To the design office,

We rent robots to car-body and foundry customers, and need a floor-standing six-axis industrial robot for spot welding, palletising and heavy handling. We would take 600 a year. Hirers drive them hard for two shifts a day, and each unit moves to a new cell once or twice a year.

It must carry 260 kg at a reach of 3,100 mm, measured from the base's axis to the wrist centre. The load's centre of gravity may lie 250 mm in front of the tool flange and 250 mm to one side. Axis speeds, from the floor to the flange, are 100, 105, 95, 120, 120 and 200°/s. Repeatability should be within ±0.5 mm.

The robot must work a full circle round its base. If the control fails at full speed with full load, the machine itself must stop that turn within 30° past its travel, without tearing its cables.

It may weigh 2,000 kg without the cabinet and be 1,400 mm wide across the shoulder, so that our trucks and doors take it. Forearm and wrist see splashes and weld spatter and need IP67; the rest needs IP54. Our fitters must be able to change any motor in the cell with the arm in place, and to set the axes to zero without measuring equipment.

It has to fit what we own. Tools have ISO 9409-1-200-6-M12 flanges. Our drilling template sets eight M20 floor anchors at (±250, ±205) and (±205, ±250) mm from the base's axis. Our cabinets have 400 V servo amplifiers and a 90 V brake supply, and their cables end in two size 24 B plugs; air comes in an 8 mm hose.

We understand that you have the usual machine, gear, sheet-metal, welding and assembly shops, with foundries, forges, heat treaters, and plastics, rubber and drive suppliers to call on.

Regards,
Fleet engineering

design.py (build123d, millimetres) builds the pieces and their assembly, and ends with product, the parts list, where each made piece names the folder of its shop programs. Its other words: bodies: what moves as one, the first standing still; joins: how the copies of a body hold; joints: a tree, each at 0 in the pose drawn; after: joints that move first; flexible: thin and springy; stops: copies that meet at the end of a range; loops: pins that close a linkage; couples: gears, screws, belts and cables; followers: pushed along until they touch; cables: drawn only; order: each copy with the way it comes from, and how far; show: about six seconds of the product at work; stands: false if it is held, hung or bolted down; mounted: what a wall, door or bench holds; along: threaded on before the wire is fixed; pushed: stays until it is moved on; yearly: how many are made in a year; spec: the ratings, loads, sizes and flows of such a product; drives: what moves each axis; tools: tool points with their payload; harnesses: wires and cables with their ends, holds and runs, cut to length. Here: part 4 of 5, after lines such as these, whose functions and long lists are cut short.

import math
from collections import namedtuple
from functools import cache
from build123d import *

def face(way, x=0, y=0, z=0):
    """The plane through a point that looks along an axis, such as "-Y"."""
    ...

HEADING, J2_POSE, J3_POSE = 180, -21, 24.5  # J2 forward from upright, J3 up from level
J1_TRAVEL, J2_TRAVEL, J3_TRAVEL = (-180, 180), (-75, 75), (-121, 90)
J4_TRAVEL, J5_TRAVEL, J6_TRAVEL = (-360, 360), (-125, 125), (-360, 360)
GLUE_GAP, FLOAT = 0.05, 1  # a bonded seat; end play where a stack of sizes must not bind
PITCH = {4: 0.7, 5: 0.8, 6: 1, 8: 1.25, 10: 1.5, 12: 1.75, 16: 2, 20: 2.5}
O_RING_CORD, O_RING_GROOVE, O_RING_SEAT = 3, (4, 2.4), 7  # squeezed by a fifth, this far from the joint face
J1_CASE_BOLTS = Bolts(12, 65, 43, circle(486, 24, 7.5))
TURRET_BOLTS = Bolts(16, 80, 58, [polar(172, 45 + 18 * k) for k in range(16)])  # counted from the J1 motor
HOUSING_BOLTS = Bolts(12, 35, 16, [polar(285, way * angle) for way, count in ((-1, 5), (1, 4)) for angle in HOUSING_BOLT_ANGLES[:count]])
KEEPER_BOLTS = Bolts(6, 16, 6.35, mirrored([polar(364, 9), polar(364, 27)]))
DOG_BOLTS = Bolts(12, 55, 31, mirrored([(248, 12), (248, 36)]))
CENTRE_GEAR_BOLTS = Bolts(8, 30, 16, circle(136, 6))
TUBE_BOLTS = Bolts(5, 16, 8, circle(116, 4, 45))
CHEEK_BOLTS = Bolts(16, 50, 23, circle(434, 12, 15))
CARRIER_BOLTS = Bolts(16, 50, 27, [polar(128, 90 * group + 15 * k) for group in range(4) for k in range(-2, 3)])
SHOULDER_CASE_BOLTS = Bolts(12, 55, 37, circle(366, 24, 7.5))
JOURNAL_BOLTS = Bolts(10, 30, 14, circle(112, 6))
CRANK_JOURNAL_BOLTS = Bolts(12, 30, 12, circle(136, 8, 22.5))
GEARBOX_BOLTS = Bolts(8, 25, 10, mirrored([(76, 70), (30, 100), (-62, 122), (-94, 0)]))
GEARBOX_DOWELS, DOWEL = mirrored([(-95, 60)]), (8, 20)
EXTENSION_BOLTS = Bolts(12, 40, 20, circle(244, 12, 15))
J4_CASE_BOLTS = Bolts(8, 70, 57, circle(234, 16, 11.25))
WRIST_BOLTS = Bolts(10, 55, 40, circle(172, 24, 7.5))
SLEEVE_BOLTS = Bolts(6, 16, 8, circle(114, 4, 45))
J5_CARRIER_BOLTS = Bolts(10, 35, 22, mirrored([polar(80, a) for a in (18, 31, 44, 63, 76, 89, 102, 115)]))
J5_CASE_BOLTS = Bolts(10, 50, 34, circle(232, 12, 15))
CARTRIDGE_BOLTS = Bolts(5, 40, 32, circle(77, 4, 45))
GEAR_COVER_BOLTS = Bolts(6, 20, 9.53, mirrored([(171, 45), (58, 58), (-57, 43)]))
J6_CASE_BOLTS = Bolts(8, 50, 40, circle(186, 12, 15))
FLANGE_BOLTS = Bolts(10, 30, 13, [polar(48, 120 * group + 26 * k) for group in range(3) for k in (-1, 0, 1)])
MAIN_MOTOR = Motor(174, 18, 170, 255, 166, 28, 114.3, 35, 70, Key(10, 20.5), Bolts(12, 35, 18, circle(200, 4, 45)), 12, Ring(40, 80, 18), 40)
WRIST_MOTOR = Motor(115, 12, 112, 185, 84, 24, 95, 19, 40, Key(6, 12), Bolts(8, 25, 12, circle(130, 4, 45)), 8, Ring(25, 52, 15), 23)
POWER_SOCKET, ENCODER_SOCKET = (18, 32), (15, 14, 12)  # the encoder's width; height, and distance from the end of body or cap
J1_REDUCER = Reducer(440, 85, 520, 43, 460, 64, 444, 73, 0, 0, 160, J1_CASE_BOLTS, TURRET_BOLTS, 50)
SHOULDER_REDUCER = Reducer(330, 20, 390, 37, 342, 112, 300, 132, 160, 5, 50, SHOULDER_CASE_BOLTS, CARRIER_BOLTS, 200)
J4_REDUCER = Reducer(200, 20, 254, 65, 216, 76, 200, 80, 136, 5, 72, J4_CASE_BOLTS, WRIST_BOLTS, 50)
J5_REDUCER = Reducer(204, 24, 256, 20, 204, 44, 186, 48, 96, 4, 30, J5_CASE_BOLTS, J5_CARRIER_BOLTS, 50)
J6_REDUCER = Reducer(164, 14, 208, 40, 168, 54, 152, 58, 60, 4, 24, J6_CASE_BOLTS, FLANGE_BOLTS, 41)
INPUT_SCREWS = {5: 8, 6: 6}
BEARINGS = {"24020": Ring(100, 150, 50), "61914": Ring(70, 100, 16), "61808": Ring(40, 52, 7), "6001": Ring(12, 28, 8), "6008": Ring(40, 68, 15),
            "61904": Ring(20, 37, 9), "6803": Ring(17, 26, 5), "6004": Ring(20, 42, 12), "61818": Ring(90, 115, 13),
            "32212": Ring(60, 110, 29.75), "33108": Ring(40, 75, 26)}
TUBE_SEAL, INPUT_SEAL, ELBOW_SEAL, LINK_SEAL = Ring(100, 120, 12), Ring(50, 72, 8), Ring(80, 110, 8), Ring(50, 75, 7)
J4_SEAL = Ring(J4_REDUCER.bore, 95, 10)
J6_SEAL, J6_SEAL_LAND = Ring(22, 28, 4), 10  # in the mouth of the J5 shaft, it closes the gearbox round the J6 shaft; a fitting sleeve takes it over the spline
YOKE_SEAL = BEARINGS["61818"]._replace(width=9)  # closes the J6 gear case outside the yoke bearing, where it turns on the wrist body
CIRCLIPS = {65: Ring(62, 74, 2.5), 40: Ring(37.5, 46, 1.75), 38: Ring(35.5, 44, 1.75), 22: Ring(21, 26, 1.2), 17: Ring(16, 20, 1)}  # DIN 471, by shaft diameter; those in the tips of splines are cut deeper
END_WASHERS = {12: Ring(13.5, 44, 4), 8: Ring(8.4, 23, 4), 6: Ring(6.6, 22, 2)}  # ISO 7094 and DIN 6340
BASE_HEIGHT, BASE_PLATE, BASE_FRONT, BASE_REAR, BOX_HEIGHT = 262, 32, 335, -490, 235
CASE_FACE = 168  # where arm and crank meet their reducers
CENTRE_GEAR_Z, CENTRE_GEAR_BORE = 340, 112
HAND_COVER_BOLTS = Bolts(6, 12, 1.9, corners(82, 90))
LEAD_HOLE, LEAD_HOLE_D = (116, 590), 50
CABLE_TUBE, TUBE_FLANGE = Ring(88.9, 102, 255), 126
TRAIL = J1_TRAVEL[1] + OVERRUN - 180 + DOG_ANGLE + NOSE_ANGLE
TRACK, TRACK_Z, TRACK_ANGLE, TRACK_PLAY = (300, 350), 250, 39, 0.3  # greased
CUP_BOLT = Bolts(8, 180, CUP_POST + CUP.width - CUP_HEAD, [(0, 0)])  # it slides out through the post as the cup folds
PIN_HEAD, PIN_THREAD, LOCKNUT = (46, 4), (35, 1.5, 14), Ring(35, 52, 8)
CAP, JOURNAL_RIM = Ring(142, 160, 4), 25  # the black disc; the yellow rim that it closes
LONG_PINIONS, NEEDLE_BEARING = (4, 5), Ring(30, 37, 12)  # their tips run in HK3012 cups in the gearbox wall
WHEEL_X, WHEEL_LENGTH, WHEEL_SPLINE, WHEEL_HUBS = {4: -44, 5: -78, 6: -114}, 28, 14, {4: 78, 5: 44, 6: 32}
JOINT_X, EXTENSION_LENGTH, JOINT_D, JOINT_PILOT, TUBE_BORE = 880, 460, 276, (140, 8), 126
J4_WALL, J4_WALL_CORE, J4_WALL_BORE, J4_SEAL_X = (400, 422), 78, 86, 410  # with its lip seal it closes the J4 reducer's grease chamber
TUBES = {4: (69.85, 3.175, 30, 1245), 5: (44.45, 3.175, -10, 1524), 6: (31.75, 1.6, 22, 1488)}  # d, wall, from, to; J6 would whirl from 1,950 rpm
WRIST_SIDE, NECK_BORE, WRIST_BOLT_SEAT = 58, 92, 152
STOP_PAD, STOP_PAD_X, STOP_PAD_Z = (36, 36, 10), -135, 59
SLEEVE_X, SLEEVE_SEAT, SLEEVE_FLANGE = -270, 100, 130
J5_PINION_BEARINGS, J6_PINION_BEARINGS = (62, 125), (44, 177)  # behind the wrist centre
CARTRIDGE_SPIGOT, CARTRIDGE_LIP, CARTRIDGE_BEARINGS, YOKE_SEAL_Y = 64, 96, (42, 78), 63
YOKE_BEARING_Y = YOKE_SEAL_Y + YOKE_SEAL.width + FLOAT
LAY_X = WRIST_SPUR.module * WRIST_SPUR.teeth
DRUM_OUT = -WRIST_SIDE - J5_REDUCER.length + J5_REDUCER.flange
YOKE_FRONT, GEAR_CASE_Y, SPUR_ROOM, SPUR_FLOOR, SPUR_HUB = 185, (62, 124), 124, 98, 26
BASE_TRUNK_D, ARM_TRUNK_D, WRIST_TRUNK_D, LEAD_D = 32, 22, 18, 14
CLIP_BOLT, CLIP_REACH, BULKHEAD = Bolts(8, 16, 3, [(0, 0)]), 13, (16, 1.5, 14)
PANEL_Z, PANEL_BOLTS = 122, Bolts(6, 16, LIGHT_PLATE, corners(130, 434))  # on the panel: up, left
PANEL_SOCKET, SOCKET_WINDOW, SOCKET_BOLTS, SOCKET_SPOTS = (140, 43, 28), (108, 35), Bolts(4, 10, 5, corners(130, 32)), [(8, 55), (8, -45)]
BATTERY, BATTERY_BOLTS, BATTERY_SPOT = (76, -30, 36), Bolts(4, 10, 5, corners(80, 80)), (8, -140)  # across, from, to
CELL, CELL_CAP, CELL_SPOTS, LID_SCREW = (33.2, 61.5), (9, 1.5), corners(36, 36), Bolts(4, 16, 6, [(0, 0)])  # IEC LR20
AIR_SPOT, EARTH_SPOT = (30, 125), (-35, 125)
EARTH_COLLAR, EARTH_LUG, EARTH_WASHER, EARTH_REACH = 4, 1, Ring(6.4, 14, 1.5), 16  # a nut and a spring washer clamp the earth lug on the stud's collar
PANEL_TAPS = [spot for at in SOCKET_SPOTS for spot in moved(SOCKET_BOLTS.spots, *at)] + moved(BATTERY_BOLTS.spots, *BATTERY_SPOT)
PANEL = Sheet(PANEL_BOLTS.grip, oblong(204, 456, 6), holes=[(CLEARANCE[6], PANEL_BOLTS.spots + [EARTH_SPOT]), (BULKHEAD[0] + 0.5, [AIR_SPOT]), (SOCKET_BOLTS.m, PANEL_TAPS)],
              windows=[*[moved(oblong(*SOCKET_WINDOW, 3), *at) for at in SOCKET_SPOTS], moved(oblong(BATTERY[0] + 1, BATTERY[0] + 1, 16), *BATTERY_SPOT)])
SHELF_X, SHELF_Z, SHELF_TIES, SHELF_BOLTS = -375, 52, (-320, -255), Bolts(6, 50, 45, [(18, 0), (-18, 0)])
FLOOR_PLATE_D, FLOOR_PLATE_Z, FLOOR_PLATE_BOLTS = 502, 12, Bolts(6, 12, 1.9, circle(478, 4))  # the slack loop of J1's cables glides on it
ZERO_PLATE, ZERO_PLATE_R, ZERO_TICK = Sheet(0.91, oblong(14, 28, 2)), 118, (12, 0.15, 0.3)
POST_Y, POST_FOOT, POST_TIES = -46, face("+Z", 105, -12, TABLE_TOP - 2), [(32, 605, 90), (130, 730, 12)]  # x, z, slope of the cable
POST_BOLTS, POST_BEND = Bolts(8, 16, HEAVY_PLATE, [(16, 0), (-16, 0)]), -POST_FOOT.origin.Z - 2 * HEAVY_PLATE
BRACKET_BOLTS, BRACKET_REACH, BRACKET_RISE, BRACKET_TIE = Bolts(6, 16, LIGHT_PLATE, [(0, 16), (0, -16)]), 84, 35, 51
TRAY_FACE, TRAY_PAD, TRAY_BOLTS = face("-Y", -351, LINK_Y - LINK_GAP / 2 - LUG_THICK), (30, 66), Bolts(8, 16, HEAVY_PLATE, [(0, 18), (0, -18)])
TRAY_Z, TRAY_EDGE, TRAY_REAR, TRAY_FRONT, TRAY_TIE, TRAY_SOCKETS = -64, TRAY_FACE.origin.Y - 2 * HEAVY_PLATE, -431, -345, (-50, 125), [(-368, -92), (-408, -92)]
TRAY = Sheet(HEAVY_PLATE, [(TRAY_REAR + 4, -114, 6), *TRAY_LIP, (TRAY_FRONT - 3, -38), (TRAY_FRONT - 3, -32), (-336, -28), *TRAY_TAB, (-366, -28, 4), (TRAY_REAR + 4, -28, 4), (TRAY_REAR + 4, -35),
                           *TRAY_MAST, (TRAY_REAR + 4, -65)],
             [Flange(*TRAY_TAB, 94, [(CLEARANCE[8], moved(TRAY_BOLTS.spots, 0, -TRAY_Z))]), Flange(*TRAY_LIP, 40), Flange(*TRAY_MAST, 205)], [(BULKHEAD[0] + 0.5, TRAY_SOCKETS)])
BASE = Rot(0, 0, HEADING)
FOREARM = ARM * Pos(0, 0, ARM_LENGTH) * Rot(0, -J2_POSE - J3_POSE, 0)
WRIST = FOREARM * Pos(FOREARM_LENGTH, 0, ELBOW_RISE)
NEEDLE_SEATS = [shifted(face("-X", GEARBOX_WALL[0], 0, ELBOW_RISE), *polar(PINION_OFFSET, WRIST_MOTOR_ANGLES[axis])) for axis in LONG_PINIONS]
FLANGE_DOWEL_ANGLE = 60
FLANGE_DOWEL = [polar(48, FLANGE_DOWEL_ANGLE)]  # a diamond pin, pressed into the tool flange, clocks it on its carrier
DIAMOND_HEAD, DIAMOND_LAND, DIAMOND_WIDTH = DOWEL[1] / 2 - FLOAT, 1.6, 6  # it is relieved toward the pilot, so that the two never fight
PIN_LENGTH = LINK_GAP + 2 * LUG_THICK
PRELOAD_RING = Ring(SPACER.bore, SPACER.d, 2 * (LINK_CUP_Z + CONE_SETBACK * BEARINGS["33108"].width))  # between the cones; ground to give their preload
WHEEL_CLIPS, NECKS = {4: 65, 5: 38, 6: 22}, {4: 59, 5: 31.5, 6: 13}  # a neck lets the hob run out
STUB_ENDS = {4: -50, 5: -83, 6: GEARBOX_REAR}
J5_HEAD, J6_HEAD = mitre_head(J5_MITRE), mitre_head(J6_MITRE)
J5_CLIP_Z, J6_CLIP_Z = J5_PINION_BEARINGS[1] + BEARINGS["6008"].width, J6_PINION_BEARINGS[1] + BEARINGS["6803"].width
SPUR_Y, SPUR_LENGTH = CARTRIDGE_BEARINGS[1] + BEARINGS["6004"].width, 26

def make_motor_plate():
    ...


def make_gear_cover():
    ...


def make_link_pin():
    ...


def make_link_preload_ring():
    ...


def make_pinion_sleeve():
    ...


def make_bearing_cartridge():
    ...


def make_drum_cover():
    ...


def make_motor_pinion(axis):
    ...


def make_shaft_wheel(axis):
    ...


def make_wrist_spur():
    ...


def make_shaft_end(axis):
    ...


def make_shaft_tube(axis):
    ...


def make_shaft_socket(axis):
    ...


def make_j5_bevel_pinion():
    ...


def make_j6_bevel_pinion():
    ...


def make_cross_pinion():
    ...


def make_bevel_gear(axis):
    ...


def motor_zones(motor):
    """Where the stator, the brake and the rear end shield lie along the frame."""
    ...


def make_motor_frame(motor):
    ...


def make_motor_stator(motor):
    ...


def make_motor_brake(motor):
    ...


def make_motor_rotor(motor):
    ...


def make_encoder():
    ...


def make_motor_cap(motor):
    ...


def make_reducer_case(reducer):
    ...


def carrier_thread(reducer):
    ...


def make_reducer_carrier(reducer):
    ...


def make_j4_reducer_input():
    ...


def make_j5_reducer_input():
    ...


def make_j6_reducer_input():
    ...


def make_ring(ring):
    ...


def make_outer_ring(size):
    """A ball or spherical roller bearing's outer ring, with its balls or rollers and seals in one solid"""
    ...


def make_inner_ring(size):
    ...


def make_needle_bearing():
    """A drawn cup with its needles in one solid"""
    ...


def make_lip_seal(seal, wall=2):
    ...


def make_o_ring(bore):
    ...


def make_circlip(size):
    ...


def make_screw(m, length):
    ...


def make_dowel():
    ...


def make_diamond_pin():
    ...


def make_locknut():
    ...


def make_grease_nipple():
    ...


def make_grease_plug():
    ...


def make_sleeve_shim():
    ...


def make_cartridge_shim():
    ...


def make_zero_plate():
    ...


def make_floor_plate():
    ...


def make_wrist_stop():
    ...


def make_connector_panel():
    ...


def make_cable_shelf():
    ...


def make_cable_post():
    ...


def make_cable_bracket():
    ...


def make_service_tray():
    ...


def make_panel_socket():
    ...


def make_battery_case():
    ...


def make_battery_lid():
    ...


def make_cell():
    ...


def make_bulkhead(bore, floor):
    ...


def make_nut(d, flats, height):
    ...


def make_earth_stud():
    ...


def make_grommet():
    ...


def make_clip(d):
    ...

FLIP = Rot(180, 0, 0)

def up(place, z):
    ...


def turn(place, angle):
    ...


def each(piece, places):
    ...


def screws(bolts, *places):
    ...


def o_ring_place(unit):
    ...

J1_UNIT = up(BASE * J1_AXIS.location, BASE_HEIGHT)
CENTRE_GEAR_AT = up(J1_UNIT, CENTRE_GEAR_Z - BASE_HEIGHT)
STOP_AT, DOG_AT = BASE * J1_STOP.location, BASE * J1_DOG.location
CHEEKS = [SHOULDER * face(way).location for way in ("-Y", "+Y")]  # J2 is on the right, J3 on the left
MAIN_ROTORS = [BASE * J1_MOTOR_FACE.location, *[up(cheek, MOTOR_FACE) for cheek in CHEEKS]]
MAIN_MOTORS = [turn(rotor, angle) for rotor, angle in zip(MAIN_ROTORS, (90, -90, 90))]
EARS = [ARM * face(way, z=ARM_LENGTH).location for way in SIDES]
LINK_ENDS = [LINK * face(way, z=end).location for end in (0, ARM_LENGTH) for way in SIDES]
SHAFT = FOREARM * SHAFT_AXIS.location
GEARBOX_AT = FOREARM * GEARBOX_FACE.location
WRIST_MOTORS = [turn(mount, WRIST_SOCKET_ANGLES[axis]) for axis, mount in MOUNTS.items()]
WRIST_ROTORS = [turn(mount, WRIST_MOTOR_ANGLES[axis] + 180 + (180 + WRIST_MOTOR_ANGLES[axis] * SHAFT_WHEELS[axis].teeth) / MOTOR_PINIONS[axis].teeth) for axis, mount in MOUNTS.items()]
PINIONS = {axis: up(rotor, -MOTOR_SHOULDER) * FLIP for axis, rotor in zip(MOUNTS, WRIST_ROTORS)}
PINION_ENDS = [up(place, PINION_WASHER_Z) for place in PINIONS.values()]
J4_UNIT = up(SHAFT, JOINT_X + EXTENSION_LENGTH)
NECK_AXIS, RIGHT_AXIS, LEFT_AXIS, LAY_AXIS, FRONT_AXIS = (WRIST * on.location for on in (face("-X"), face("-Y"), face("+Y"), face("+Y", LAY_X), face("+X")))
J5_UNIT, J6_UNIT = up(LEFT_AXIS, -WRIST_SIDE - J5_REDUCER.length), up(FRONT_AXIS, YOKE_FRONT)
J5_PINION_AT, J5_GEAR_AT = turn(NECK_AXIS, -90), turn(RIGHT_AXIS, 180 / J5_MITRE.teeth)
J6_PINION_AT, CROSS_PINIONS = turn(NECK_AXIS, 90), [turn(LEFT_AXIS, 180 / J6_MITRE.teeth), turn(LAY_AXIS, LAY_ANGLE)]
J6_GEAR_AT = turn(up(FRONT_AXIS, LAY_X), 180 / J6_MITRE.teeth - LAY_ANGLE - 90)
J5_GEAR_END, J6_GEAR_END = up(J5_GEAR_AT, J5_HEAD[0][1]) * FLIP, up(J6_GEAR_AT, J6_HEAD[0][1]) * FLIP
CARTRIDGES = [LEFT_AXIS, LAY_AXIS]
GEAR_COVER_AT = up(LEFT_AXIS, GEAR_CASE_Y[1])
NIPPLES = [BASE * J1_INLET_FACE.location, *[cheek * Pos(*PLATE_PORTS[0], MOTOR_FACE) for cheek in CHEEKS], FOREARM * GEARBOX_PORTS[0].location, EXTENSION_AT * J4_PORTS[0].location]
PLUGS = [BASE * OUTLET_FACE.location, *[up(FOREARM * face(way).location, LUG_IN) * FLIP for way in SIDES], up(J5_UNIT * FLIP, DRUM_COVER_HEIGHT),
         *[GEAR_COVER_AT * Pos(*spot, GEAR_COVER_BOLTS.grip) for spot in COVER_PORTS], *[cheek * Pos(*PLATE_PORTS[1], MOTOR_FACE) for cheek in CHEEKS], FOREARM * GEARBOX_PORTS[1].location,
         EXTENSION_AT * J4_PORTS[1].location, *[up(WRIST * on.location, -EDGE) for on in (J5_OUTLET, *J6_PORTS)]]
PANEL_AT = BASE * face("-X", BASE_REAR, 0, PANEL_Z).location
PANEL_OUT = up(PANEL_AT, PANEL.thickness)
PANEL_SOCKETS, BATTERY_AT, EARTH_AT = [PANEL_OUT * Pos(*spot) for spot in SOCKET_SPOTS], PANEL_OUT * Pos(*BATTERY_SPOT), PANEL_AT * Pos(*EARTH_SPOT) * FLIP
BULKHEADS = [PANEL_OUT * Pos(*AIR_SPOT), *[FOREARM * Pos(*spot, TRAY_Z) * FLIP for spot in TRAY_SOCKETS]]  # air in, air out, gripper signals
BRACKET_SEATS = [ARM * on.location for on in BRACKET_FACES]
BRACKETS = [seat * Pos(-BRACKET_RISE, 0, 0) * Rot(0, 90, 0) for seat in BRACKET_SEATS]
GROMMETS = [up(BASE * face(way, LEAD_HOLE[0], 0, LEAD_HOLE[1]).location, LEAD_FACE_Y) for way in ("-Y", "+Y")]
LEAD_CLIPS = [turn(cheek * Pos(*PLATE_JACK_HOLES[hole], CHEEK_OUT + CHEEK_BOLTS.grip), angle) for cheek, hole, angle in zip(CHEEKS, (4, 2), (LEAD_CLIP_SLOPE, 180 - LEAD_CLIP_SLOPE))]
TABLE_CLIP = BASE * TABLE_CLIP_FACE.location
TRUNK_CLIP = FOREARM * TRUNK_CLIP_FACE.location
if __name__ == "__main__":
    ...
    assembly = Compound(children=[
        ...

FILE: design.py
        *each(make_link_preload_ring(), [up(end, -PRELOAD_RING.width / 2) for end in LINK_ENDS[::2]]),  # Link preload ring
        *each(make_link_pin(), [up(end, PIN_LENGTH / 2) for end in LINK_ENDS[::2]]),  # Link pin
        *each(make_locknut(), [up(end, PIN_LENGTH / 2 + FLOAT) for end in LINK_ENDS[1::2]]),  # Link locknut

        GEARBOX_AT * make_motor_plate(),  # Motor plate-1
        *screws(GEARBOX_BOLTS, GEARBOX_AT),  # Motor plate screw
        *each(make_dowel(), [GEARBOX_AT * Pos(*spot, -12) for spot in GEARBOX_DOWELS]),  # Dowel
        *each(make_motor_frame(WRIST_MOTOR), WRIST_MOTORS),  # Wrist motor frame
        *each(make_motor_stator(WRIST_MOTOR), WRIST_MOTORS),  # Wrist motor stator
        *each(make_motor_rotor(WRIST_MOTOR), WRIST_ROTORS),  # Wrist motor rotor
        *each(make_motor_brake(WRIST_MOTOR), WRIST_MOTORS),  # Wrist motor brake
        *each(make_ring(WRIST_MOTOR.bearing), [up(motor, z) for motor in WRIST_MOTORS for z in (6, motor_zones(WRIST_MOTOR)[2])]),  # Wrist motor bearing
        *each(make_encoder(), [up(motor, WRIST_MOTOR.length) for motor in WRIST_MOTORS]),  # Wrist motor encoder
        *each(make_motor_cap(WRIST_MOTOR), [up(motor, WRIST_MOTOR.length) for motor in WRIST_MOTORS]),  # Wrist motor cap
        *screws(WRIST_MOTOR.bolts, *WRIST_MOTORS),  # Wrist motor screw
        PINIONS[4] * make_motor_pinion(4),  # J4 pinion-1
        PINIONS[5] * make_motor_pinion(5),  # J5 pinion-1
        PINIONS[6] * make_motor_pinion(6),  # J6 pinion-1
        *each(make_needle_bearing(), [FOREARM * on.location * FLIP for on in NEEDLE_SEATS]),  # Pinion needle bearing
        *each(make_ring(END_WASHERS[8]), [*PINION_ENDS, J5_GEAR_END]),  # End washer 8
        *each(make_screw(8, 16), [up(end, END_WASHERS[8].width) for end in (*PINION_ENDS, J5_GEAR_END)]),  # Shaft end screw
        up(SHAFT, WHEEL_X[4]) * make_shaft_wheel(4),  # J4 gear-1
        up(SHAFT, WHEEL_X[5]) * make_shaft_wheel(5),  # J5 gear-1
        up(SHAFT, WHEEL_X[6]) * make_shaft_wheel(6),  # J6 gear-1
        up(SHAFT, WHEEL_X[4]) * FLIP * make_circlip(65),  # Circlip 65-1
        up(SHAFT, WHEEL_X[5]) * FLIP * make_circlip(38),  # Circlip 38-1
        up(SHAFT, WHEEL_X[6]) * FLIP * make_circlip(22),  # Circlip 22-1
        *each(make_circlip(17), [up(NECK_AXIS, J6_CLIP_Z), *[up(axis, SPUR_Y + SPUR_LENGTH) for axis in CARTRIDGES]]),  # Circlip 17
        SHAFT * make_shaft_end(4),  # J4 shaft end-1
        SHAFT * make_shaft_end(5),  # J5 shaft end-1
        SHAFT * make_shaft_end(6),  # J6 shaft end-1
        up(SHAFT, TUBES[4][2]) * make_shaft_tube(4),  # J4 shaft tube-1
        up(SHAFT, TUBES[5][2]) * make_shaft_tube(5),  # J5 shaft tube-1
        up(SHAFT, TUBES[6][2]) * make_shaft_tube(6),  # J6 shaft tube-1
        up(SHAFT, TUBES[4][3]) * make_shaft_socket(4),  # J4 shaft coupling-1
        up(SHAFT, TUBES[5][3]) * make_shaft_socket(5),  # J5 shaft coupling-1
        turn(up(SHAFT, TUBES[6][3]), -90) * make_shaft_socket(6),  # J6 shaft coupling-1
        up(SHAFT, WHEEL_X[4] + WHEEL_LENGTH) * make_outer_ring("61914"),  # J4 shaft bearing outer-1
        up(SHAFT, WHEEL_X[4] + WHEEL_LENGTH) * make_inner_ring("61914"),  # J4 shaft bearing inner-1
        up(SHAFT, STUB_ENDS[4]) * make_outer_ring("61808"),  # J5 shaft bearing outer-1
        up(SHAFT, STUB_ENDS[4]) * make_inner_ring("61808"),  # J5 shaft bearing inner-1
        up(SHAFT, STUB_ENDS[5] + J6_SEAL.width) * FLIP * make_lip_seal(J6_SEAL, wall=1),  # J6 seal-1
        GEARBOX_AT * make_outer_ring("6001"),  # J6 shaft bearing outer-1
        GEARBOX_AT * make_inner_ring("6001"),  # J6 shaft bearing inner-1
        *screws(EXTENSION_BOLTS, up(SHAFT, JOINT_X)),  # Extension bolt
        up(SHAFT, JOINT_X + J4_SEAL_X) * make_lip_seal(J4_SEAL),  # J4 seal-1
        J4_UNIT * make_reducer_case(J4_REDUCER),  # J4 reducer case-1
        J4_UNIT * make_reducer_carrier(J4_REDUCER),  # J4 reducer carrier-1
        J4_UNIT * make_j4_reducer_input(),  # J4 reducer input-1
        o_ring_place(J4_UNIT) * make_o_ring(J4_REDUCER.spigot),  # J4 O-ring-1
        *screws(J4_CASE_BOLTS, J4_UNIT),  # J4 case bolt
        turn(J4_UNIT, -90) * Pos(ZERO_PLATE_R, 0, J4_REDUCER.flange) * make_zero_plate(),  # Zero plate-1

        *screws(WRIST_BOLTS, up(J4_UNIT, J4_REDUCER.length)),  # Wrist bolt
        *each(make_wrist_stop(), [up(WRIST * face(way, STOP_PAD_X).location, STOP_PAD_Z) for way in ("+Z", "-Z")]),  # Wrist stop
        NECK_AXIS * make_pinion_sleeve(),  # Pinion sleeve-1
        up(NECK_AXIS, -SLEEVE_X) * make_sleeve_shim(),  # Sleeve shim-1
        *screws(SLEEVE_BOLTS, up(NECK_AXIS, -SLEEVE_X)),  # Sleeve screw
        J5_PINION_AT * make_j5_bevel_pinion(),  # J5 bevel pinion-1
        *each(make_outer_ring("6008"), [up(NECK_AXIS, z) for z in J5_PINION_BEARINGS]),  # J5 pinion bearing outer
        *each(make_inner_ring("6008"), [up(NECK_AXIS, z) for z in J5_PINION_BEARINGS]),  # J5 pinion bearing inner
        up(NECK_AXIS, J5_CLIP_Z) * make_circlip(40),  # Circlip 40-1
        J6_PINION_AT * make_j6_bevel_pinion(),  # J6 bevel pinion-1
        up(NECK_AXIS, J6_PINION_BEARINGS[0]) * make_outer_ring("61904"),  # J6 head bearing outer-1
        up(NECK_AXIS, J6_PINION_BEARINGS[0]) * make_inner_ring("61904"),  # J6 head bearing inner-1
        up(NECK_AXIS, J6_PINION_BEARINGS[1]) * make_outer_ring("6803"),  # J6 tail bearing outer-1
        up(NECK_AXIS, J6_PINION_BEARINGS[1]) * make_inner_ring("6803"),  # J6 tail bearing inner-1
        J5_UNIT * make_reducer_case(J5_REDUCER),  # J5 reducer case-1
        J5_UNIT * make_reducer_carrier(J5_REDUCER),  # J5 reducer carrier-1
        up(J5_GEAR_AT, WRIST_SIDE + J5_REDUCER.length) * FLIP * make_j5_reducer_input(),  # J5 reducer input-1
        o_ring_place(J5_UNIT) * make_o_ring(J5_REDUCER.spigot),  # J5 O-ring-1
        J5_GEAR_AT * make_bevel_gear(5),  # J5 bevel gear-1
        *screws(J5_CARRIER_BOLTS, up(J5_UNIT, J5_REDUCER.length)),  # J5 carrier bolt
        J5_UNIT * FLIP * make_drum_cover(),  # Drum cover-1
        *screws(J5_CASE_BOLTS, up(RIGHT_AXIS, -DRUM_OUT)),  # J5 case bolt
        *each(make_bearing_cartridge(), CARTRIDGES),  # Bearing cartridge
        *each(make_cartridge_shim(), [up(axis, WRIST_SIDE) for axis in CARTRIDGES]),  # Cartridge shim
        *screws(CARTRIDGE_BOLTS, *[up(axis, WRIST_SIDE) for axis in CARTRIDGES]),  # Cartridge screw
        up(LEFT_AXIS, YOKE_BEARING_Y) * make_outer_ring("61818"),  # Yoke bearing outer-1
        up(LEFT_AXIS, YOKE_BEARING_Y) * make_inner_ring("61818"),  # Yoke bearing inner-1
        up(LEFT_AXIS, YOKE_SEAL_Y) * make_lip_seal(YOKE_SEAL._replace(d=YOKE_SEAL.d + GLUE_GAP)),  # Yoke seal-1
        *each(make_cross_pinion(), CROSS_PINIONS),  # Cross pinion
        *each(make_outer_ring("6004"), [up(axis, z) for axis in CARTRIDGES for z in CARTRIDGE_BEARINGS]),  # Cross bearing outer
        *each(make_inner_ring("6004"), [up(axis, z) for axis in CARTRIDGES for z in CARTRIDGE_BEARINGS]),  # Cross bearing inner
        *each(make_wrist_spur(), [up(pinion, SPUR_Y + SPUR_LENGTH) * FLIP for pinion in CROSS_PINIONS]),  # Wrist spur gear
        GEAR_COVER_AT * make_gear_cover(),  # Gear cover-1
        *screws(GEAR_COVER_BOLTS, GEAR_COVER_AT),  # Gear cover screw
        J6_UNIT * make_reducer_case(J6_REDUCER),  # J6 reducer case-1
        J6_UNIT * make_reducer_carrier(J6_REDUCER),  # J6 reducer carrier-1
        up(J6_GEAR_AT, YOKE_FRONT - LAY_X) * make_j6_reducer_input(),  # J6 reducer input-1
        o_ring_place(J6_UNIT) * make_o_ring(J6_REDUCER.spigot),  # J6 O-ring-1
        J6_GEAR_AT * make_bevel_gear(6),  # J6 bevel gear-1
        J6_GEAR_END * make_ring(END_WASHERS[6]),  # End washer 6-1
        up(J6_GEAR_END, END_WASHERS[6].width) * make_screw(INPUT_SCREWS[6], 16),  # J6 gear screw-1
        *screws(J6_CASE_BOLTS, J6_UNIT),  # J6 case bolt
        *screws(FLANGE_BOLTS, up(J6_UNIT, J6_REDUCER.length)),  # Flange bolt
        turn(J6_UNIT * Pos(*FLANGE_DOWEL[0], J6_REDUCER.length - DIAMOND_HEAD), FLANGE_DOWEL_ANGLE) * make_diamond_pin(),  # Diamond pin-1
        *each(make_grease_nipple(), NIPPLES),  # Grease nipple
        *each(make_grease_plug(), PLUGS),  # Grease plug

        PANEL_AT * make_connector_panel(),  # Connector panel-1
        up(BASE, SHELF_Z) * make_cable_shelf(),  # Cable shelf-1
        *screws(SHELF_BOLTS, BASE * Pos(SHELF_X, 0, SHELF_Z) * FLIP),  # Shelf screw
        up(BASE, FLOOR_PLATE_Z) * FLIP * make_floor_plate(),  # Floor plate-1
        *screws(FLOOR_PLATE_BOLTS, up(BASE, FLOOR_PLATE_Z) * FLIP),  # Floor plate screw
        *screws(PANEL_BOLTS, PANEL_AT),  # Panel screw
        PANEL_SOCKETS[0] * make_panel_socket(),  # Power socket-1
        PANEL_SOCKETS[1] * make_panel_socket(),  # Signal socket-1
        BATTERY_AT * make_battery_case(),  # Battery case-1
        *each(make_cell(), [BATTERY_AT * Pos(*spot, BATTERY[2] - CELL[1] / 2) * Rot(180 * k, 0, 0) for k, spot in enumerate(CELL_SPOTS)]),  # Cell
        up(BATTERY_AT, BATTERY[2]) * make_battery_lid(),  # Battery lid-1
        *screws(LID_SCREW, up(BATTERY_AT, BATTERY[2])),  # Lid screw
        *screws(SOCKET_BOLTS._replace(spots=PANEL_TAPS), PANEL_OUT),  # Socket screw
        EARTH_AT * make_earth_stud(),  # Earth stud-1
        up(EARTH_AT, EARTH_COLLAR + EARTH_LUG) * make_ring(EARTH_WASHER),  # Earth washer-1
        *each(make_nut(6, 10, 5.2), [PANEL_OUT * Pos(*EARTH_SPOT), up(EARTH_AT, EARTH_COLLAR + EARTH_LUG + EARTH_WASHER.width)]),  # Earth nut

        *each(make_bulkhead(8, -BULKHEAD[2]), BULKHEADS[:2]),  # Air fitting
        BULKHEADS[2] * make_bulkhead(10, 5),  # Gripper socket-1
        *each(make_nut(BULKHEAD[0], 19, 5), [up(place, -sheet.thickness) * FLIP for place, sheet in zip(BULKHEADS, (PANEL, TRAY, TRAY))]),  # Bulkhead nut
        BASE * face("+Y", y=POST_Y).location * make_cable_post(),  # Cable post-1
        *screws(POST_BOLTS, BASE * POST_FOOT.location),  # Post screw
        *each(make_grommet(), GROMMETS),  # Grommet
        *each(make_clip(LEAD_D), [*LEAD_CLIPS, TABLE_CLIP]),  # Lead clip
        TRUNK_CLIP * make_clip(ARM_TRUNK_D),  # Trunk clip-1
        *screws(CLIP_BOLT, *LEAD_CLIPS, TRUNK_CLIP, TABLE_CLIP),  # Clip screw
        *each(make_cable_bracket(), BRACKETS),  # Cable bracket
        *screws(BRACKET_BOLTS, *BRACKET_SEATS),  # Bracket screw
        up(FOREARM, TRAY_Z) * make_service_tray(),  # Service tray-1
        *screws(TRAY_BOLTS, FOREARM * TRAY_FACE.location),  # Tray screw
    ])


# ---------------------------------------------------------------- words of the product
def point(place, *at):
    return [round(v, 4) for v in (place * Pos(*(at or (0, 0, 0)))).position]


def toward(place, *way):
    return [round(v, 7) for v in (place * Pos(*(way or (0, 0, 1)))).position - place.position]


def copies(name, count=1, lot=0):
    """The names of one lot of count copies."""
    return [f"{name}-{lot * count + k + 1}" for k in range(count)]


def bolt_set(name, bolts, lot=0):
    return copies(name, len(bolts.spots), lot)


def made(material, finish, *names, **words):
    return {name: {"folder": name.lower().replace(" ", "_"), "material": material, "finish": finish, **words} for name in names}


def thread(d, start, end, male=False, pitch=None, spots=((0, 0),)):
    return [{"male": male, "d": d, "pitch": pitch or PITCH[d], "from": [*spot, start], "to": [*spot, end]} for spot in spots]


def cap_screws(named):
    return {name: {"bought": f"ISO4762 M{size[0]}x{size[1]}", "finish": BLACK} for name, size in named.items()}


def motor_pieces(name, motor, sold_as, grams):
    looks = {"frame": ("aluminium", "black paint"), "stator": ("copper and electrical steel", "copper"), "rotor": ("steel", "ground steel"), "brake": ("steel", "zinc steel"),
             "bearing": ("bearing steel", "ground steel"), "encoder": ("FR4", "green plastic"), "cap": ("PBT-GF30", "#c8203f plastic")}
    pieces = {f"{name} {part}": {"bought": sold_as, "material": material, "finish": finish, "grams": mass} for (part, (material, finish)), mass in zip(looks.items(), grams)}
    pieces[f"{name} rotor"]["threads"] = thread(motor.end_screw, -motor.shaft_length, 2.5 * motor.end_screw - motor.shaft_length)
    return pieces


def o_ring_piece(bore):
    return {"bought": f"ORING {bore - 5}x{O_RING_CORD}", "material": "rubber NBR", "finish": "black rubber"}


def reducer_pieces(name, reducer, sold_as, grams, input_threads=()):
    pieces = {f"{name} reducer {part}": {"bought": sold_as, "material": "alloy steel", "finish": finish, "grams": mass}
              for part, finish, mass in zip(("case", "carrier", "input"), ("black paint", BLACK, "ground steel"), grams)}
    pieces[f"{name} reducer carrier"]["threads"] = thread(reducer.carrier_bolts.m, reducer.length, reducer.length - carrier_thread(reducer), spots=reducer.carrier_bolts.spots)
    pieces[f"{name} reducer input"]["threads"] = list(input_threads)
    pieces[f"{name} O-ring"] = o_ring_piece(reducer.spigot)
    return pieces


def bearing_pieces(name, size):
    kind, sizes = {"2": "sealed spherical roller bearing", "3": "taper roller bearing", "6": "sealed ball bearing"}[size[0]], " x ".join(map(str, BEARINGS[size]))
    return {f"{name} bearing {ring}": {"bought": f"{kind} {size}, {sizes}", "material": "bearing steel 100Cr6", "finish": "ground steel"} for ring in ("outer", "inner")}


def seal_piece(seal, kind="A"):
    return {"bought": "rotary shaft seal {} x {} x {}, type {}, nbr".format(*seal, kind), "material": "rubber NBR", "finish": "black rubber"}


def motor_case(name, lot):
    return [copy for part in ("frame", "stator", "brake", "encoder", "cap") for copy in copies(f"{name} {part}", 1, lot)] + copies(f"{name} bearing", 2, lot)


def reducer_parts(name, number=1):
    return [f"{name} reducer {part}-{number}" for part in ("case", "carrier", "input")]


def rings(name, number=1):
    return [f"{name} bearing {ring}-{number}" for ring in ("outer", "inner")]


def drive_shaft(axis):
    return [f"J{axis} {part}-1" for part in ("shaft tube", "shaft end", "shaft coupling", "gear", "shaft bearing inner")] + [f"Circlip {WHEEL_CLIPS[axis]}-1"]


def hinge(name, on, moves, place, travel=None, pose=0, **words):
    return {"name": name, "type": "hinge", "on": on, "moves": moves, "at": point(place), "axis": toward(place), **({"range": [end - pose for end in travel]} if travel else {}), **words}


def couple(follows, drive, ratio, *between_copies, **words):
    return {"follows": follows, "drive": drive, "ratio": ratio, "between": list(between_copies), **words}


def put(names, place=None, travel=0):
    """A step of the order: the copies come along the place's z axis, from behind it if travel is negative."""
    step = {"put": [names] if isinstance(names, str) else names}
    return {**step, "from": toward(place, 0, 0, math.copysign(1, travel)), "travel": abs(travel)} if place else step


def bolt_up(name, bolts, place, lot=0):
    return put(bolt_set(name, bolts, lot), place, bolts.length + 10)


def bolts_from_side(name, bolts, place):
    """Bolts that are brought in sideways, behind a flange, and then run in."""
    return [{"put": [copy], "path": [toward(place, 0, 0, bolts.length + 4), toward(place, 1.5 * u, 1.5 * v, 0)]} for copy, (u, v) in zip(bolt_set(name, bolts), bolts.spots)]


def group(name, first, *steps):
    return {"group": name, "steps": [put(first), *steps]}


def sealed_reducer(name, place, *steps, number=1):
    return group(f"{name} reducer {number}", reducer_parts(name, number), put(f"{name} O-ring-{number}", place, -100), *steps)


def shoulder_steps(k):
    cheek, n = CHEEKS[k], k + 1
    return [sealed_reducer("Shoulder", cheek, number=n), put(f"@Shoulder reducer {n}", cheek, 200), bolt_up("Shoulder case bolt", SHOULDER_CASE_BOLTS, cheek, k),
            group(f"plate {n}", f"Shoulder plate-{n}", put(f"Input seal-{n}", cheek, 30), put([f"Grease nipple-{n + 1}", f"Grease plug-{n + 6}"], cheek, 20)), put(f"@plate {n}", cheek, 60),
            bolt_up("Cheek bolt", CHEEK_BOLTS, cheek, k), bolt_up("Carrier bolt", CARRIER_BOLTS, cheek, k),
            put(motor_case("Main motor", n) + [f"Main motor rotor-{n + 1}"], cheek, 90), bolt_up("Main motor bolt", MAIN_MOTOR.bolts, cheek, n)]


def bracket_steps(k):
    return [{"put": [f"Cable bracket-{k + 1}"], "path": [toward(BRACKETS[k], -12, 0, 0), toward(BRACKETS[k], 0, 0, -72), toward(BRACKETS[k], -110, 0, 0)]},
            bolt_up("Bracket screw", BRACKET_BOLTS, BRACKET_SEATS[k], k)]


def link_bearing_steps(side):
    return [step for k in (side, side + 2) for step in (put(rings("Link", k + 1), LINK_ENDS[k], 40), put(f"Link seal-{k + 1}", LINK_ENDS[k], 20))]


def shaft_steps(axis):
    tube, end, coupling, wheel, _, clip = drive_shaft(axis)
    fitting = [put(rings(f"J{axis} shaft"), SHAFT, -140), put(wheel, SHAFT, -130), put(clip, SHAFT, -100)]
    return [group(f"J{axis} shaft", tube, put(end, SHAFT, -30), put(coupling, SHAFT, 30)), put(f"@J{axis} shaft", SHAFT, 1700),
            *(fitting if axis < 6 else [put("J6 seal-1", SHAFT, -60), *fitting[1:], fitting[0]])]


def wrist_motor_steps(axis):
    k = axis - 4
    return [group(f"J{axis} motor", motor_case("Wrist motor", k) + [f"Wrist motor rotor-{k + 1}"], put(f"J{axis} pinion-1", SHAFT, 50), put(f"End washer 8-{k + 1}", SHAFT, 90),
                  put(f"Shaft end screw-{k + 1}", SHAFT, 100)), put(f"@J{axis} motor", GEARBOX_AT, 140), bolt_up("Wrist motor screw", WRIST_MOTOR.bolts, GEARBOX_AT, k)]


def cartridge_groups(k, *steps):
    return [group(f"cross pinion {k + 1}", f"Cross pinion-{k + 1}", put(rings("Cross", 2 * k + 1), LEFT_AXIS, 90)),
            group(f"cartridge {k + 1}", f"Bearing cartridge-{k + 1}", *steps, put(f"@cross pinion {k + 1}", LEFT_AXIS, -90), put(rings("Cross", 2 * k + 2), LEFT_AXIS, 50),
                  put(f"Cartridge shim-{k + 1}", LEFT_AXIS, -50))]


YELLOW, GREY, BLACK = "#f6c81e paint", "#464a49 paint", "blackened steel"
IRON, GEAR_STEEL, WELDING_STEEL = "ductile iron", "case-hardening steel 16MnCr5", "structural steel S355"

# The cabinet stands apart. Its rails, each fused there, and what they feed through the two panel sockets:
#   400 V three-phase from six servo amplifiers: J1 to J3 on 10 mm2 (32 A, 85 A peak), J4 to J6 on 1.5 mm2 (8 A, 22 A peak);
#     at 1.66 and 1.75 N m/A the motors make 351 and 317 V at top speed, and a main rail gives 22 kVA without end;
#   90 V, 3 A from the brake unit: six spring-set brakes. The stop button opens the amplifiers' contactors and this rail;
#   5 V, 2 A from the axis card: six serial absolute encoders, each on its own screened cable;
#   24 V, 1 A and six signals from the I/O card: the gripper socket on the forearm.
# Four D cells in the base give the encoders 6 V while the cabinet is off, through the fuse in their holder and a pair inside each screen.
MOTORS = {k + 1: (f"{name} motor", k % 3 + 1, motor, place) for k, (name, motor, place) in
          enumerate([("Main", MAIN_MOTOR, place) for place in MAIN_MOTORS] + [("Wrist", WRIST_MOTOR, place) for place in WRIST_MOTORS])}
PLUG_EXITS = {1: ((0, 1, 0), (0, 1, 0)), 2: ((0, 0, -1), None), 3: ((0, 0, -1), None), 4: ((0, 0, 1), (0, 0, 1)), 5: ((0, 0, 1), (0, 0, 1)), 6: ((0, -1, 0), (0, 0, 1))}


def socket_end(on, by, place, way_out=None, **words):
    angled = {"exit": way_out, "row": list(Vector(toward(place)).cross(Vector(way_out)))} if way_out else {}
    return {"on": on, "by": by, "at": point(place), "out": toward(place), "row": toward(place, 1, 0, 0), **angled, **words}


def motor_ends(axis):
    name, n, motor, place = MOTORS[axis]
    power, encoder = (way and toward(place, *way) for way in PLUG_EXITS[axis])
    return {f"m{axis}": socket_end(f"{name} frame-{n}", f"M{motor.socket} 6", place * face("+X", motor.body / 2 + POWER_SOCKET[0], 0, motor.length - POWER_SOCKET[1]).location, power, keyed=f"marker sleeve J{axis}"),
            f"e{axis}": socket_end(f"{name} cap-{n}", "M12 8", place * face("+X", motor.cap / 2 + ENCODER_SOCKET[1], 0, motor.length + ENCODER_SOCKET[2]).location, encoder, keyed=f"marker sleeve J{axis}")}


def motor_wires(axis):
    size, amps = ("10 mm2", 32) if axis < 4 else ("1.5 mm2", 8)
    cores = [(f"J{axis} U", f"{size} PTFE flex 600 V brown", amps), (f"J{axis} V", f"{size} PTFE flex 600 V black", amps), ("PE", f"{size} PTFE flex 600 V green-yellow", 0),
             (f"J{axis} brake +", "0.5 mm2 PTFE flex 600 V white", 0.5), (f"J{axis} brake -", "0.5 mm2 PTFE flex 600 V blue", 0.5), (f"J{axis} W", f"{size} PTFE flex 600 V grey", amps)]
    return [*[[net, f"power.{6 * axis - 5 + k}", f"m{axis}.{k + 1}", wire, load] for k, (net, wire, load) in enumerate(cores)],
            ["+6V", f"battery.{axis}", f"signal.{31 + 2 * axis}", "AWG24 flex red", 0.01], ["0V", f"battery.{axis + 6}", f"signal.{32 + 2 * axis}", "AWG24 flex black", 0.01]]


def encoder_cable(axis):
    cores = [("+5V", "brown", 0.3), ("0V", "white", 0.3), (f"J{axis} data +", "green", 0.02), (f"J{axis} data -", "yellow", 0.02)]
    battery = [["+6V", str(31 + 2 * axis), "7", "red", 0.01], ["0V", str(32 + 2 * axis), "8", "blue", 0.01]]
    return {"kind": "6x0.25 screened twisted-pair robot cable", "d": 6.1, "from": "signal", "to": f"e{axis}",
            "cores": [[net, str(4 * axis - 3 + k), str(k + 1), *rest] for k, (net, *rest) in enumerate(cores)] + battery}


def tie(on, place, at, along):
    return {"tie": on, "at": point(place, *at), "along": toward(place, *along)}


def clipped(by, place, d):
    return {"by": by, "at": point(place, 0, CLIP_REACH + d / 2, CLIP_BOLT.grip + d / 2 + 0.2), "along": toward(place, 1, 0, 0)}


def run(start, length, end, place=BASE, *points, cover="sleeve"):
    return {"via": [start, length, *[point(place, *at) for at in points], end], **({"cover": cover} if cover else {})}


def shoulder_leads(axis, side):
    lead = lambda start, length, end, *points: run(start, length, end, BASE, *[(x, side * y, z) for x, y, z in points])
    return [lead(f"grommet {axis}", 275, f"clip {axis}", (125, 335, 615), (175, 338, 705)), lead(f"clip {axis}", 275, f"m{axis}", (320, 365, 800), (365, 450, 800)),
            lead(f"clip {axis}", 380, f"e{axis}", (315, 370, 785), (355, 480, 762), (368, 570, 760))]


product = {
    "name": "Heavy six-axis robot with a parallel link, 260 kg at 3,100 mm",
    "yearly": 600,
    "pieces": {
        **made(IRON, GREY, "Base"),
        **made(IRON, YELLOW, "Turret", "Shoulder plate", "Lower arm", "Crank", "Rear link", "Forearm", "Extension", "Wrist body", "Tilting housing", "Drum cover"),
        **made("aluminium 6061-T6", YELLOW, "Motor plate", "Gear cover"),
        **made("steel C45", BLACK, "Tool flange", "Cable tube"),
        **made("steel C45", "steel", "Crank journal", "Pinion sleeve", "Bearing cartridge", "Link spacer", "Link sleeve", "Link preload ring"),
        **made("alloy steel 42CrMo4", YELLOW, "Elbow journal"),
        **made("alloy steel 42CrMo4", BLACK, "Link pin", threads=thread(PIN_THREAD[0], -PIN_LENGTH - PIN_THREAD[2], 2 - PIN_LENGTH, True, PIN_THREAD[1])),
        **made("acetal (POM)", "black plastic", "Elbow cap"),
        **made(GEAR_STEEL, "steel", "Centre gear", "J1 pinion", "Wrist spur gear", "Cross pinion", "J5 bevel pinion", "J6 bevel pinion", "J5 bevel gear", "J6 bevel gear",
               *[f"J{axis} {part}" for axis in TUBES for part in ("pinion", "gear")]),
        **made(WELDING_STEEL, "steel", *[f"J{axis} shaft {part}" for axis in TUBES for part in ("end", "tube", "coupling")]),
        **made("rubber NBR", "black rubber", "Arm buffer", "Wrist stop"),
        **made("steel DC01", YELLOW, "Hand cover"),
        **made("steel DC01", "steel", "Sleeve shim", "Cartridge shim"),
        **made("steel DC01", "zinc steel", "Floor plate", "Zero plate"),
        **motor_pieces("Main motor", MAIN_MOTOR, "AC servo motor 174 flange, 400 V, 8 kW without end and 20 kW for short moves, 53 N m at stall on 32 A, 130 N m peak, 3500 rpm at most, 90 V brake of 70 N m, absolute encoder", (9000, 13000, 8500, 4600, 400, 15, 200)),
        **motor_pieces("Wrist motor", WRIST_MOTOR, "AC servo motor 115 flange, 400 V, 2.5 kW without end and 4.2 kW for short moves, 14 N m at stall on 8 A, 35 N m peak, 3000 rpm at most, 90 V brake of 18 N m, absolute encoder", (3200, 3600, 2200, 1100, 130, 15, 60)),
        **reducer_pieces("J1", J1_REDUCER, "hollow cycloidal reducer 520, 50 to 1, 5000 N m, with main bearings and seal", (36000, 102000, 22000),
                         thread(CENTRE_GEAR_BOLTS.m, CENTRE_GEAR_Z - BASE_HEIGHT, CENTRE_GEAR_Z - BASE_HEIGHT - 18, spots=CENTRE_GEAR_BOLTS.spots)),
        **reducer_pieces("Shoulder", SHOULDER_REDUCER, "two-stage cycloidal reducer 390, 200 to 1, 9000 N m, with main bearings and seal", (29000, 68000, 7200)),
        **reducer_pieces("J4", J4_REDUCER, "hollow cycloidal reducer 254, 50 to 1, 1800 N m, with main bearings and seal", (13000, 11500, 3300)),
        **reducer_pieces("J5", J5_REDUCER, "two-stage cycloidal reducer 256, 50 to 1, 1800 N m, with main bearings and seal", (6200, 10200, 2400),
                         thread(INPUT_SCREWS[5], J5_REDUCER.length + WRIST_SIDE - J5_HEAD[0][1] - 1, J5_REDUCER.length + WRIST_SIDE - J5_HEAD[0][1] - 21)),
        **reducer_pieces("J6", J6_REDUCER, "two-stage cycloidal reducer 208, 41 to 1, 780 N m, with main bearings and seal", (6000, 5900, 1600),
                         thread(INPUT_SCREWS[6], LAY_X + J6_HEAD[0][1] + 1 - YOKE_FRONT, LAY_X + J6_HEAD[0][1] + 21 - YOKE_FRONT)),
        **bearing_pieces("Crank", "24020"), **bearing_pieces("Elbow", "32212"), **bearing_pieces("Link", "33108"), **bearing_pieces("J4 shaft", "61914"),
        **bearing_pieces("J5 shaft", "61808"), **bearing_pieces("J6 shaft", "6001"), **bearing_pieces("J5 pinion", "6008"), **bearing_pieces("J6 head", "61904"),
        **bearing_pieces("J6 tail", "6803"), **bearing_pieces("Cross", "6004"), **bearing_pieces("Yoke", "61818"),
        "Tube seal": seal_piece(TUBE_SEAL), "Input seal": seal_piece(INPUT_SEAL), "Elbow seal": seal_piece(ELBOW_SEAL), "Link seal": seal_piece(LINK_SEAL), "J4 seal": seal_piece(J4_SEAL),
        "Yoke seal": seal_piece(YOKE_SEAL), "J6 seal": seal_piece(J6_SEAL, "G"),
        "Pinion needle bearing": {"bought": "drawn cup needle roller bearing HK3012, {} x {} x {}".format(*NEEDLE_BEARING), "material": "bearing steel 100Cr6", "finish": "ground steel"},
        "Tube O-ring": o_ring_piece(CABLE_TUBE.d), "Cap O-ring": o_ring_piece(CAP.bore),
        "Elbow shim": {"bought": "shim ring DIN 988 60 x 75 x 1", "material": "steel", "finish": "steel"},
        **{f"Circlip {size}": {"bought": f"shaft circlip DIN 471 {size} x {ring.width}", "material": "spring steel", "finish": BLACK, "flexible": True} for size, ring in CIRCLIPS.items()},
        **{f"End washer {m}": {"bought": "large washer {} x {} x {}".format(*ring), "material": "steel", "finish": "zinc steel"} for m, ring in END_WASHERS.items()},
        "Link locknut": {"bought": "self-locking bearing nut KM7, M35 x 1.5", "material": "steel", "finish": BLACK, "threads": thread(PIN_THREAD[0], 0, LOCKNUT.width, pitch=PIN_THREAD[1])},
        "Dowel": {"bought": "ISO2338 {}x{}".format(*DOWEL)},
        "Diamond pin": {"bought": "diamond locating pin {} x {}, head f7, shank p6, hardened".format(*DOWEL), "material": "steel", "finish": "ground steel"},
        "Grease nipple": {"bought": "grease nipple M10x1, DIN 71412 A", "material": "steel", "finish": "zinc steel", "threads": thread(10, 0, -5.5, True, 1)},
        "Grease plug": {"bought": "screw plug DIN 906 M10x1", "material": "steel", "finish": BLACK, "threads": thread(10, 0, -8, True, 1)},
        "Floor bolt": {"bought": "concrete anchor screw M20 with socket head", "material": "steel", "finish": BLACK},  # it goes 160 into the floor
        "Floor washer": {"bought": "ISO7089 M20", "finish": BLACK},
        **cap_screws({"J1 case bolt": J1_CASE_BOLTS, "Centre gear screw": CENTRE_GEAR_BOLTS, "Turret bolt": TURRET_BOLTS, "Tube screw": TUBE_BOLTS, "J1 pinion screw": (12, 25),
                      "Hand cover screw": HAND_COVER_BOLTS, "Main motor bolt": MAIN_MOTOR.bolts, "Shoulder case bolt": SHOULDER_CASE_BOLTS, "Cheek bolt": CHEEK_BOLTS, "Carrier bolt": CARRIER_BOLTS,
                      "Journal screw": JOURNAL_BOLTS, "Crank journal screw": CRANK_JOURNAL_BOLTS, "Motor plate screw": GEARBOX_BOLTS, "Wrist motor screw": WRIST_MOTOR.bolts, "Extension bolt": EXTENSION_BOLTS, "J4 case bolt": J4_CASE_BOLTS,
                      "Wrist bolt": WRIST_BOLTS, "Sleeve screw": SLEEVE_BOLTS, "J5 carrier bolt": J5_CARRIER_BOLTS, "J5 case bolt": J5_CASE_BOLTS, "Cartridge screw": CARTRIDGE_BOLTS,
                      "Gear cover screw": GEAR_COVER_BOLTS, "J6 case bolt": J6_CASE_BOLTS, "Flange bolt": FLANGE_BOLTS, "Shaft end screw": (8, 16), "J6 gear screw": (INPUT_SCREWS[6], 16)}),
        **cap_screws({"Panel screw": PANEL_BOLTS, "Socket screw": SOCKET_BOLTS, "Post screw": POST_BOLTS, "Clip screw": CLIP_BOLT, "Bracket screw": BRACKET_BOLTS, "Tray screw": TRAY_BOLTS, "Lid screw": LID_SCREW,
                      "Shelf screw": SHELF_BOLTS, "Floor plate screw": FLOOR_PLATE_BOLTS}),
        **made(WELDING_STEEL, "zinc steel", "Connector panel", "Cable shelf"),
        **made("steel DC01", "zinc steel", "Cable post", "Cable bracket", "Service tray"),
        **made(IRON, GREY, "Stop housing"),
        **made("alloy steel 42CrMo4", BLACK, "Stop dog", "Trailing stop"),
        **made(WELDING_STEEL, "zinc steel", "Crush cup", "Stop keeper"),
        **made("rubber NBR", "black rubber", "Stop buffer"),
        **cap_screws({"Stop housing screw": HOUSING_BOLTS, "Crush cup screw": CUP_BOLT, "Stop keeper screw": KEEPER_BOLTS, "Stop dog screw": DOG_BOLTS}),
        **{name: {"bought": "heavy-duty bulkhead socket, size 24 B, " + contacts, "material": "aluminium", "finish": "grey paint", "grams": 320}
           for name, contacts in (("Power socket", "modular, 690 V, 12 contacts of 70 A, 24 of 16 A and earth"), ("Signal socket", "46 contacts of 16 A"))},
        "Battery case": {"bought": "panel battery holder 4 x D with spring contacts and a 1 A fuse, 6 V", "material": "ABS", "finish": "black plastic", "grams": 130, "threads": thread(LID_SCREW.m, BATTERY[2], BATTERY[2] - LID_SCREW.length)},
        "Battery lid": {"bought": "battery holder lid 4 x D with bridging contacts", "material": "ABS", "finish": "black plastic", "grams": 35},
        "Cell": {"bought": "alkaline D cell LR20, 1.5 V", "material": "steel", "finish": "nickel", "grams": 140},
        "Earth stud": {"bought": "earth stud M6 with collar", "material": "brass", "finish": "brass", "threads": thread(6, 0, -EARTH_REACH, True) + thread(6, EARTH_COLLAR, EARTH_REACH, True)},
        "Earth washer": {"bought": "conical lock washer DIN 6796 M6", "material": "spring steel", "finish": "zinc steel"},
        "Earth nut": {"bought": "ISO4032 M6"},
        **{name: {"bought": sold_as, "material": "brass", "finish": "nickel", "threads": thread(BULKHEAD[0], 0, -BULKHEAD[2], True, BULKHEAD[1])}
           for name, sold_as in (("Air fitting", "bulkhead push-in union for 8 mm hose, 10 bar"), ("Gripper socket", "M12 panel feed-through socket, 8 poles, 30 V 2 A"))},
        "Bulkhead nut": {"bought": "thin panel nut M16 x 1.5", "material": "brass", "finish": "nickel", "threads": thread(BULKHEAD[0], 0, 5, pitch=BULKHEAD[1])},
        "Grommet": {"bought": f"slit cable grommet {LEAD_HOLE_D} x {LEAD_D}", "material": "rubber CR", "finish": "black rubber"},
        **{name: {"bought": f"rubber-lined cable P-clip {d} mm", "material": "steel", "finish": "zinc steel"} for name, d in (("Lead clip", LEAD_D), ("Trunk clip", ARM_TRUNK_D))},
    },
    "bodies": {
        "base": ["Base-1"],
        "turret": ["Turret-1", "J1 reducer carrier-1", "Cable tube-1", "Tube O-ring-1", *bolt_set("Tube screw", TUBE_BOLTS), *copies("Grease plug", 2, 3), *copies("Arm buffer", 2),
                   *bolt_set("Turret bolt", TURRET_BOLTS), *copies("Hand cover", 2), *copies("Hand cover screw", 8),
                   *[copy for lot in range(3) for copy in motor_case("Main motor", lot)], *copies("Main motor bolt", 12), *copies("Shoulder reducer carrier", 2), *copies("Shoulder plate", 2),
                   *copies("Input seal", 2), *copies("Cheek bolt", 24), *copies("Carrier bolt", 40), *copies("Grease nipple", 3), "Cable post-1", *copies("Post screw", 2),
                   *copies("Grommet", 2), *copies("Lead clip", 3), *copies("Clip screw", 2), "Clip screw-4", "Stop dog-1", *bolt_set("Stop dog screw", DOG_BOLTS)],
        "trailing stop": ["Trailing stop-1"],
        "centre gear": ["Centre gear-1", "J1 reducer input-1", *bolt_set("Centre gear screw", CENTRE_GEAR_BOLTS)],
        "J1 rotor": ["Main motor rotor-1", "J1 pinion-1", "End washer 12-1", "J1 pinion screw-1"],
        "J2 rotor": ["Main motor rotor-2", "Shoulder reducer input-1"],
        "J3 rotor": ["Main motor rotor-3", "Shoulder reducer input-2"],
        "lower arm": ["Lower arm-1", "Shoulder reducer case-1", "Shoulder O-ring-1", *bolt_set("Shoulder case bolt", SHOULDER_CASE_BOLTS), "Crank bearing outer-1", *copies("Elbow journal", 2),
                      *copies("Journal screw", 12), *copies("Elbow cap", 2), *copies("Cap O-ring", 2), *copies("Elbow shim", 2), *copies("Elbow bearing inner", 2), *copies("Cable bracket", 2), *copies("Bracket screw", 4),
                      *copies("Arm buffer", 2, 1)],
        "crank": ["Crank-1", "Shoulder reducer case-2", "Shoulder O-ring-2", *bolt_set("Shoulder case bolt", SHOULDER_CASE_BOLTS, 1), "Crank journal-1", "Crank bearing inner-1", "Link pin-1",
                  "Link locknut-1", "Link spacer-1", "Link sleeve-1", "Link preload ring-1", *copies("Link bearing inner", 2), *bolt_set("Crank journal screw", CRANK_JOURNAL_BOLTS)],
        "rear link": ["Rear link-1", *copies("Link bearing outer", 4), *copies("Link seal", 4)],
        "forearm": ["Forearm-1", "Extension-1", "Motor plate-1", "J4 reducer case-1", "J4 O-ring-1", "J4 shaft bearing outer-1", "J6 shaft bearing outer-1", "Link pin-2", "Link locknut-2",
                    "Link spacer-2", "Link sleeve-2", "Link preload ring-2", *copies("Link bearing inner", 2, 1), *copies("Elbow bearing outer", 2), *copies("Elbow seal", 2), *copies("Dowel", 2), "Grease nipple-4", "Grease plug-2",
                    "Grease plug-3", "Grease plug-9", *[copy for lot in range(3) for copy in motor_case("Wrist motor", lot)], *copies("Wrist motor screw", 12), *bolt_set("Motor plate screw", GEARBOX_BOLTS),
                    *bolt_set("Extension bolt", EXTENSION_BOLTS), *bolt_set("J4 case bolt", J4_CASE_BOLTS), "Service tray-1", *copies("Tray screw", 2), "Trunk clip-1", "Clip screw-3",
                    "Air fitting-2", "Gripper socket-1", "Bulkhead nut-2", "Bulkhead nut-3", "J4 seal-1", "Grease nipple-5", "Grease plug-10", "Zero plate-1", *copies("Pinion needle bearing", 2)],
        **{f"J{axis} rotor": [f"Wrist motor rotor-{axis - 3}", f"J{axis} pinion-1", f"End washer 8-{axis - 3}", f"Shaft end screw-{axis - 3}"] for axis in TUBES},
        "J4 shaft": [*drive_shaft(4), "J4 reducer input-1", "J5 shaft bearing outer-1"],
        "J5 shaft": [*drive_shaft(5), "J6 seal-1", "J5 bevel pinion-1", *copies("J5 pinion bearing inner", 2), "Circlip 40-1", "J6 head bearing outer-1", "J6 tail bearing outer-1"],
        "J6 shaft": [*drive_shaft(6), "J6 bevel pinion-1", "J6 head bearing inner-1", "J6 tail bearing inner-1", "Circlip 17-1"],
        "wrist": ["Wrist body-1", "J4 reducer carrier-1", "J5 reducer carrier-1", "Pinion sleeve-1", "Bearing cartridge-1", "Yoke bearing inner-1", *copies("Wrist stop", 2), "Sleeve shim-1", "Cartridge shim-1", "Grease plug-11",
                  *copies("J5 pinion bearing outer", 2), *copies("Cross bearing outer", 2), *bolt_set("Wrist bolt", WRIST_BOLTS), *bolt_set("Sleeve screw", SLEEVE_BOLTS),
                  *bolt_set("J5 carrier bolt", J5_CARRIER_BOLTS), *bolt_set("Cartridge screw", CARTRIDGE_BOLTS)],
        "J5 input": ["J5 reducer input-1", "J5 bevel gear-1", "End washer 8-4", "Shaft end screw-4"],
        "hand": ["Tilting housing-1", "J5 reducer case-1", "J5 O-ring-1", "Drum cover-1", "Gear cover-1", "J6 reducer case-1", "J6 O-ring-1", "Bearing cartridge-2", "Yoke bearing outer-1",
                 "Cartridge shim-2", "Grease plug-12", "Grease plug-13", "Yoke seal-1",
                 *copies("Cross bearing outer", 2, 1), *copies("Grease plug", 3, 1), *bolt_set("J5 case bolt", J5_CASE_BOLTS), *bolt_set("Cartridge screw", CARTRIDGE_BOLTS, 1),
                 *bolt_set("Gear cover screw", GEAR_COVER_BOLTS), *bolt_set("J6 case bolt", J6_CASE_BOLTS)],
        **{name: [f"Cross pinion-{k + 1}", f"Wrist spur gear-{k + 1}", f"Circlip 17-{k + 2}", *copies("Cross bearing inner", 2, k)] for k, name in enumerate(("cross shaft", "lay shaft"))},
        "J6 input": ["J6 reducer input-1", "J6 bevel gear-1", "End washer 6-1", "J6 gear screw-1"],
        "flange": ["Tool flange-1", "J6 reducer carrier-1", "Diamond pin-1", *bolt_set("Flange bolt", FLANGE_BOLTS)],
    },

    # J3 is the crank's angle on the turret. J2 and J3 each stand with their whole range, though the controller also keeps
    # J2 + J3 between -66 and +64 degrees; a degree further the link meets a buffer on the arm
    "joints": [
        hinge("J1", "base", "turret", J1_UNIT, J1_TRAVEL),
        hinge("J2", "turret", "lower arm", up(CHEEKS[1], -CASE_FACE), J2_TRAVEL, J2_POSE, after={"J3": -J3_POSE}),
        hinge("J3", "turret", "crank", up(CHEEKS[0], -CASE_FACE), J3_TRAVEL, J3_POSE),
        hinge("elbow", "lower arm", "forearm", EARS[1]),
        hinge("link foot", "crank", "rear link", LINK_ENDS[0]),
        hinge("J4", "forearm", "wrist", J4_UNIT, J4_TRAVEL),
        hinge("J5", "wrist", "hand", RIGHT_AXIS, J5_TRAVEL),
        hinge("J6", "hand", "flange", J6_UNIT, J6_TRAVEL),
        hinge("centre gear", "turret", "centre gear", CENTRE_GEAR_AT),
        *[hinge(f"J{k + 1} rotor", "turret", f"J{k + 1} rotor", rotor) for k, rotor in enumerate(MAIN_ROTORS)],
        *[hinge(f"J{k + 4} rotor", "forearm", f"J{k + 4} rotor", rotor) for k, rotor in enumerate(WRIST_ROTORS)],
        hinge("J4 shaft", "forearm", "J4 shaft", SHAFT),
        hinge("J5 shaft", "wrist", "J5 shaft", up(FRONT_AXIS, -J5_PINION_BEARINGS[0])),
        hinge("J6 shaft", "wrist", "J6 shaft", up(FRONT_AXIS, -J6_PINION_BEARINGS[0])),
        hinge("J5 input", "wrist", "J5 input", up(RIGHT_AXIS, WRIST_SIDE)),
        hinge("cross shaft", "wrist", "cross shaft", up(LEFT_AXIS, WRIST_SIDE)),
        hinge("lay shaft", "hand", "lay shaft", up(LAY_AXIS, WRIST_SIDE)),
        hinge("J6 input", "hand", "J6 input", J6_UNIT),
        hinge("trailing stop", "base", "trailing stop", up(STOP_AT, TRACK_Z), (-TRAIL, TRAIL)),
    ],
    # At the ends of J1's range the dog has pushed the trailing stop to 2 degrees short of a buffer.
    "stops": [{"joint": "trailing stop", "at": way * TRAIL, "between": ["Trailing stop-1", buffer]} for way, buffer in zip((1, -1), copies("Stop buffer", 2))],
    "followers": [{"joint": "trailing stop", "between": ["Trailing stop-1", "Stop dog-1"], "pushed": True}],
    "loops": [{"between": ["rear link", "forearm"], "at": point(LINK_ENDS[2]), "axis": toward(LINK_ENDS[2])}],
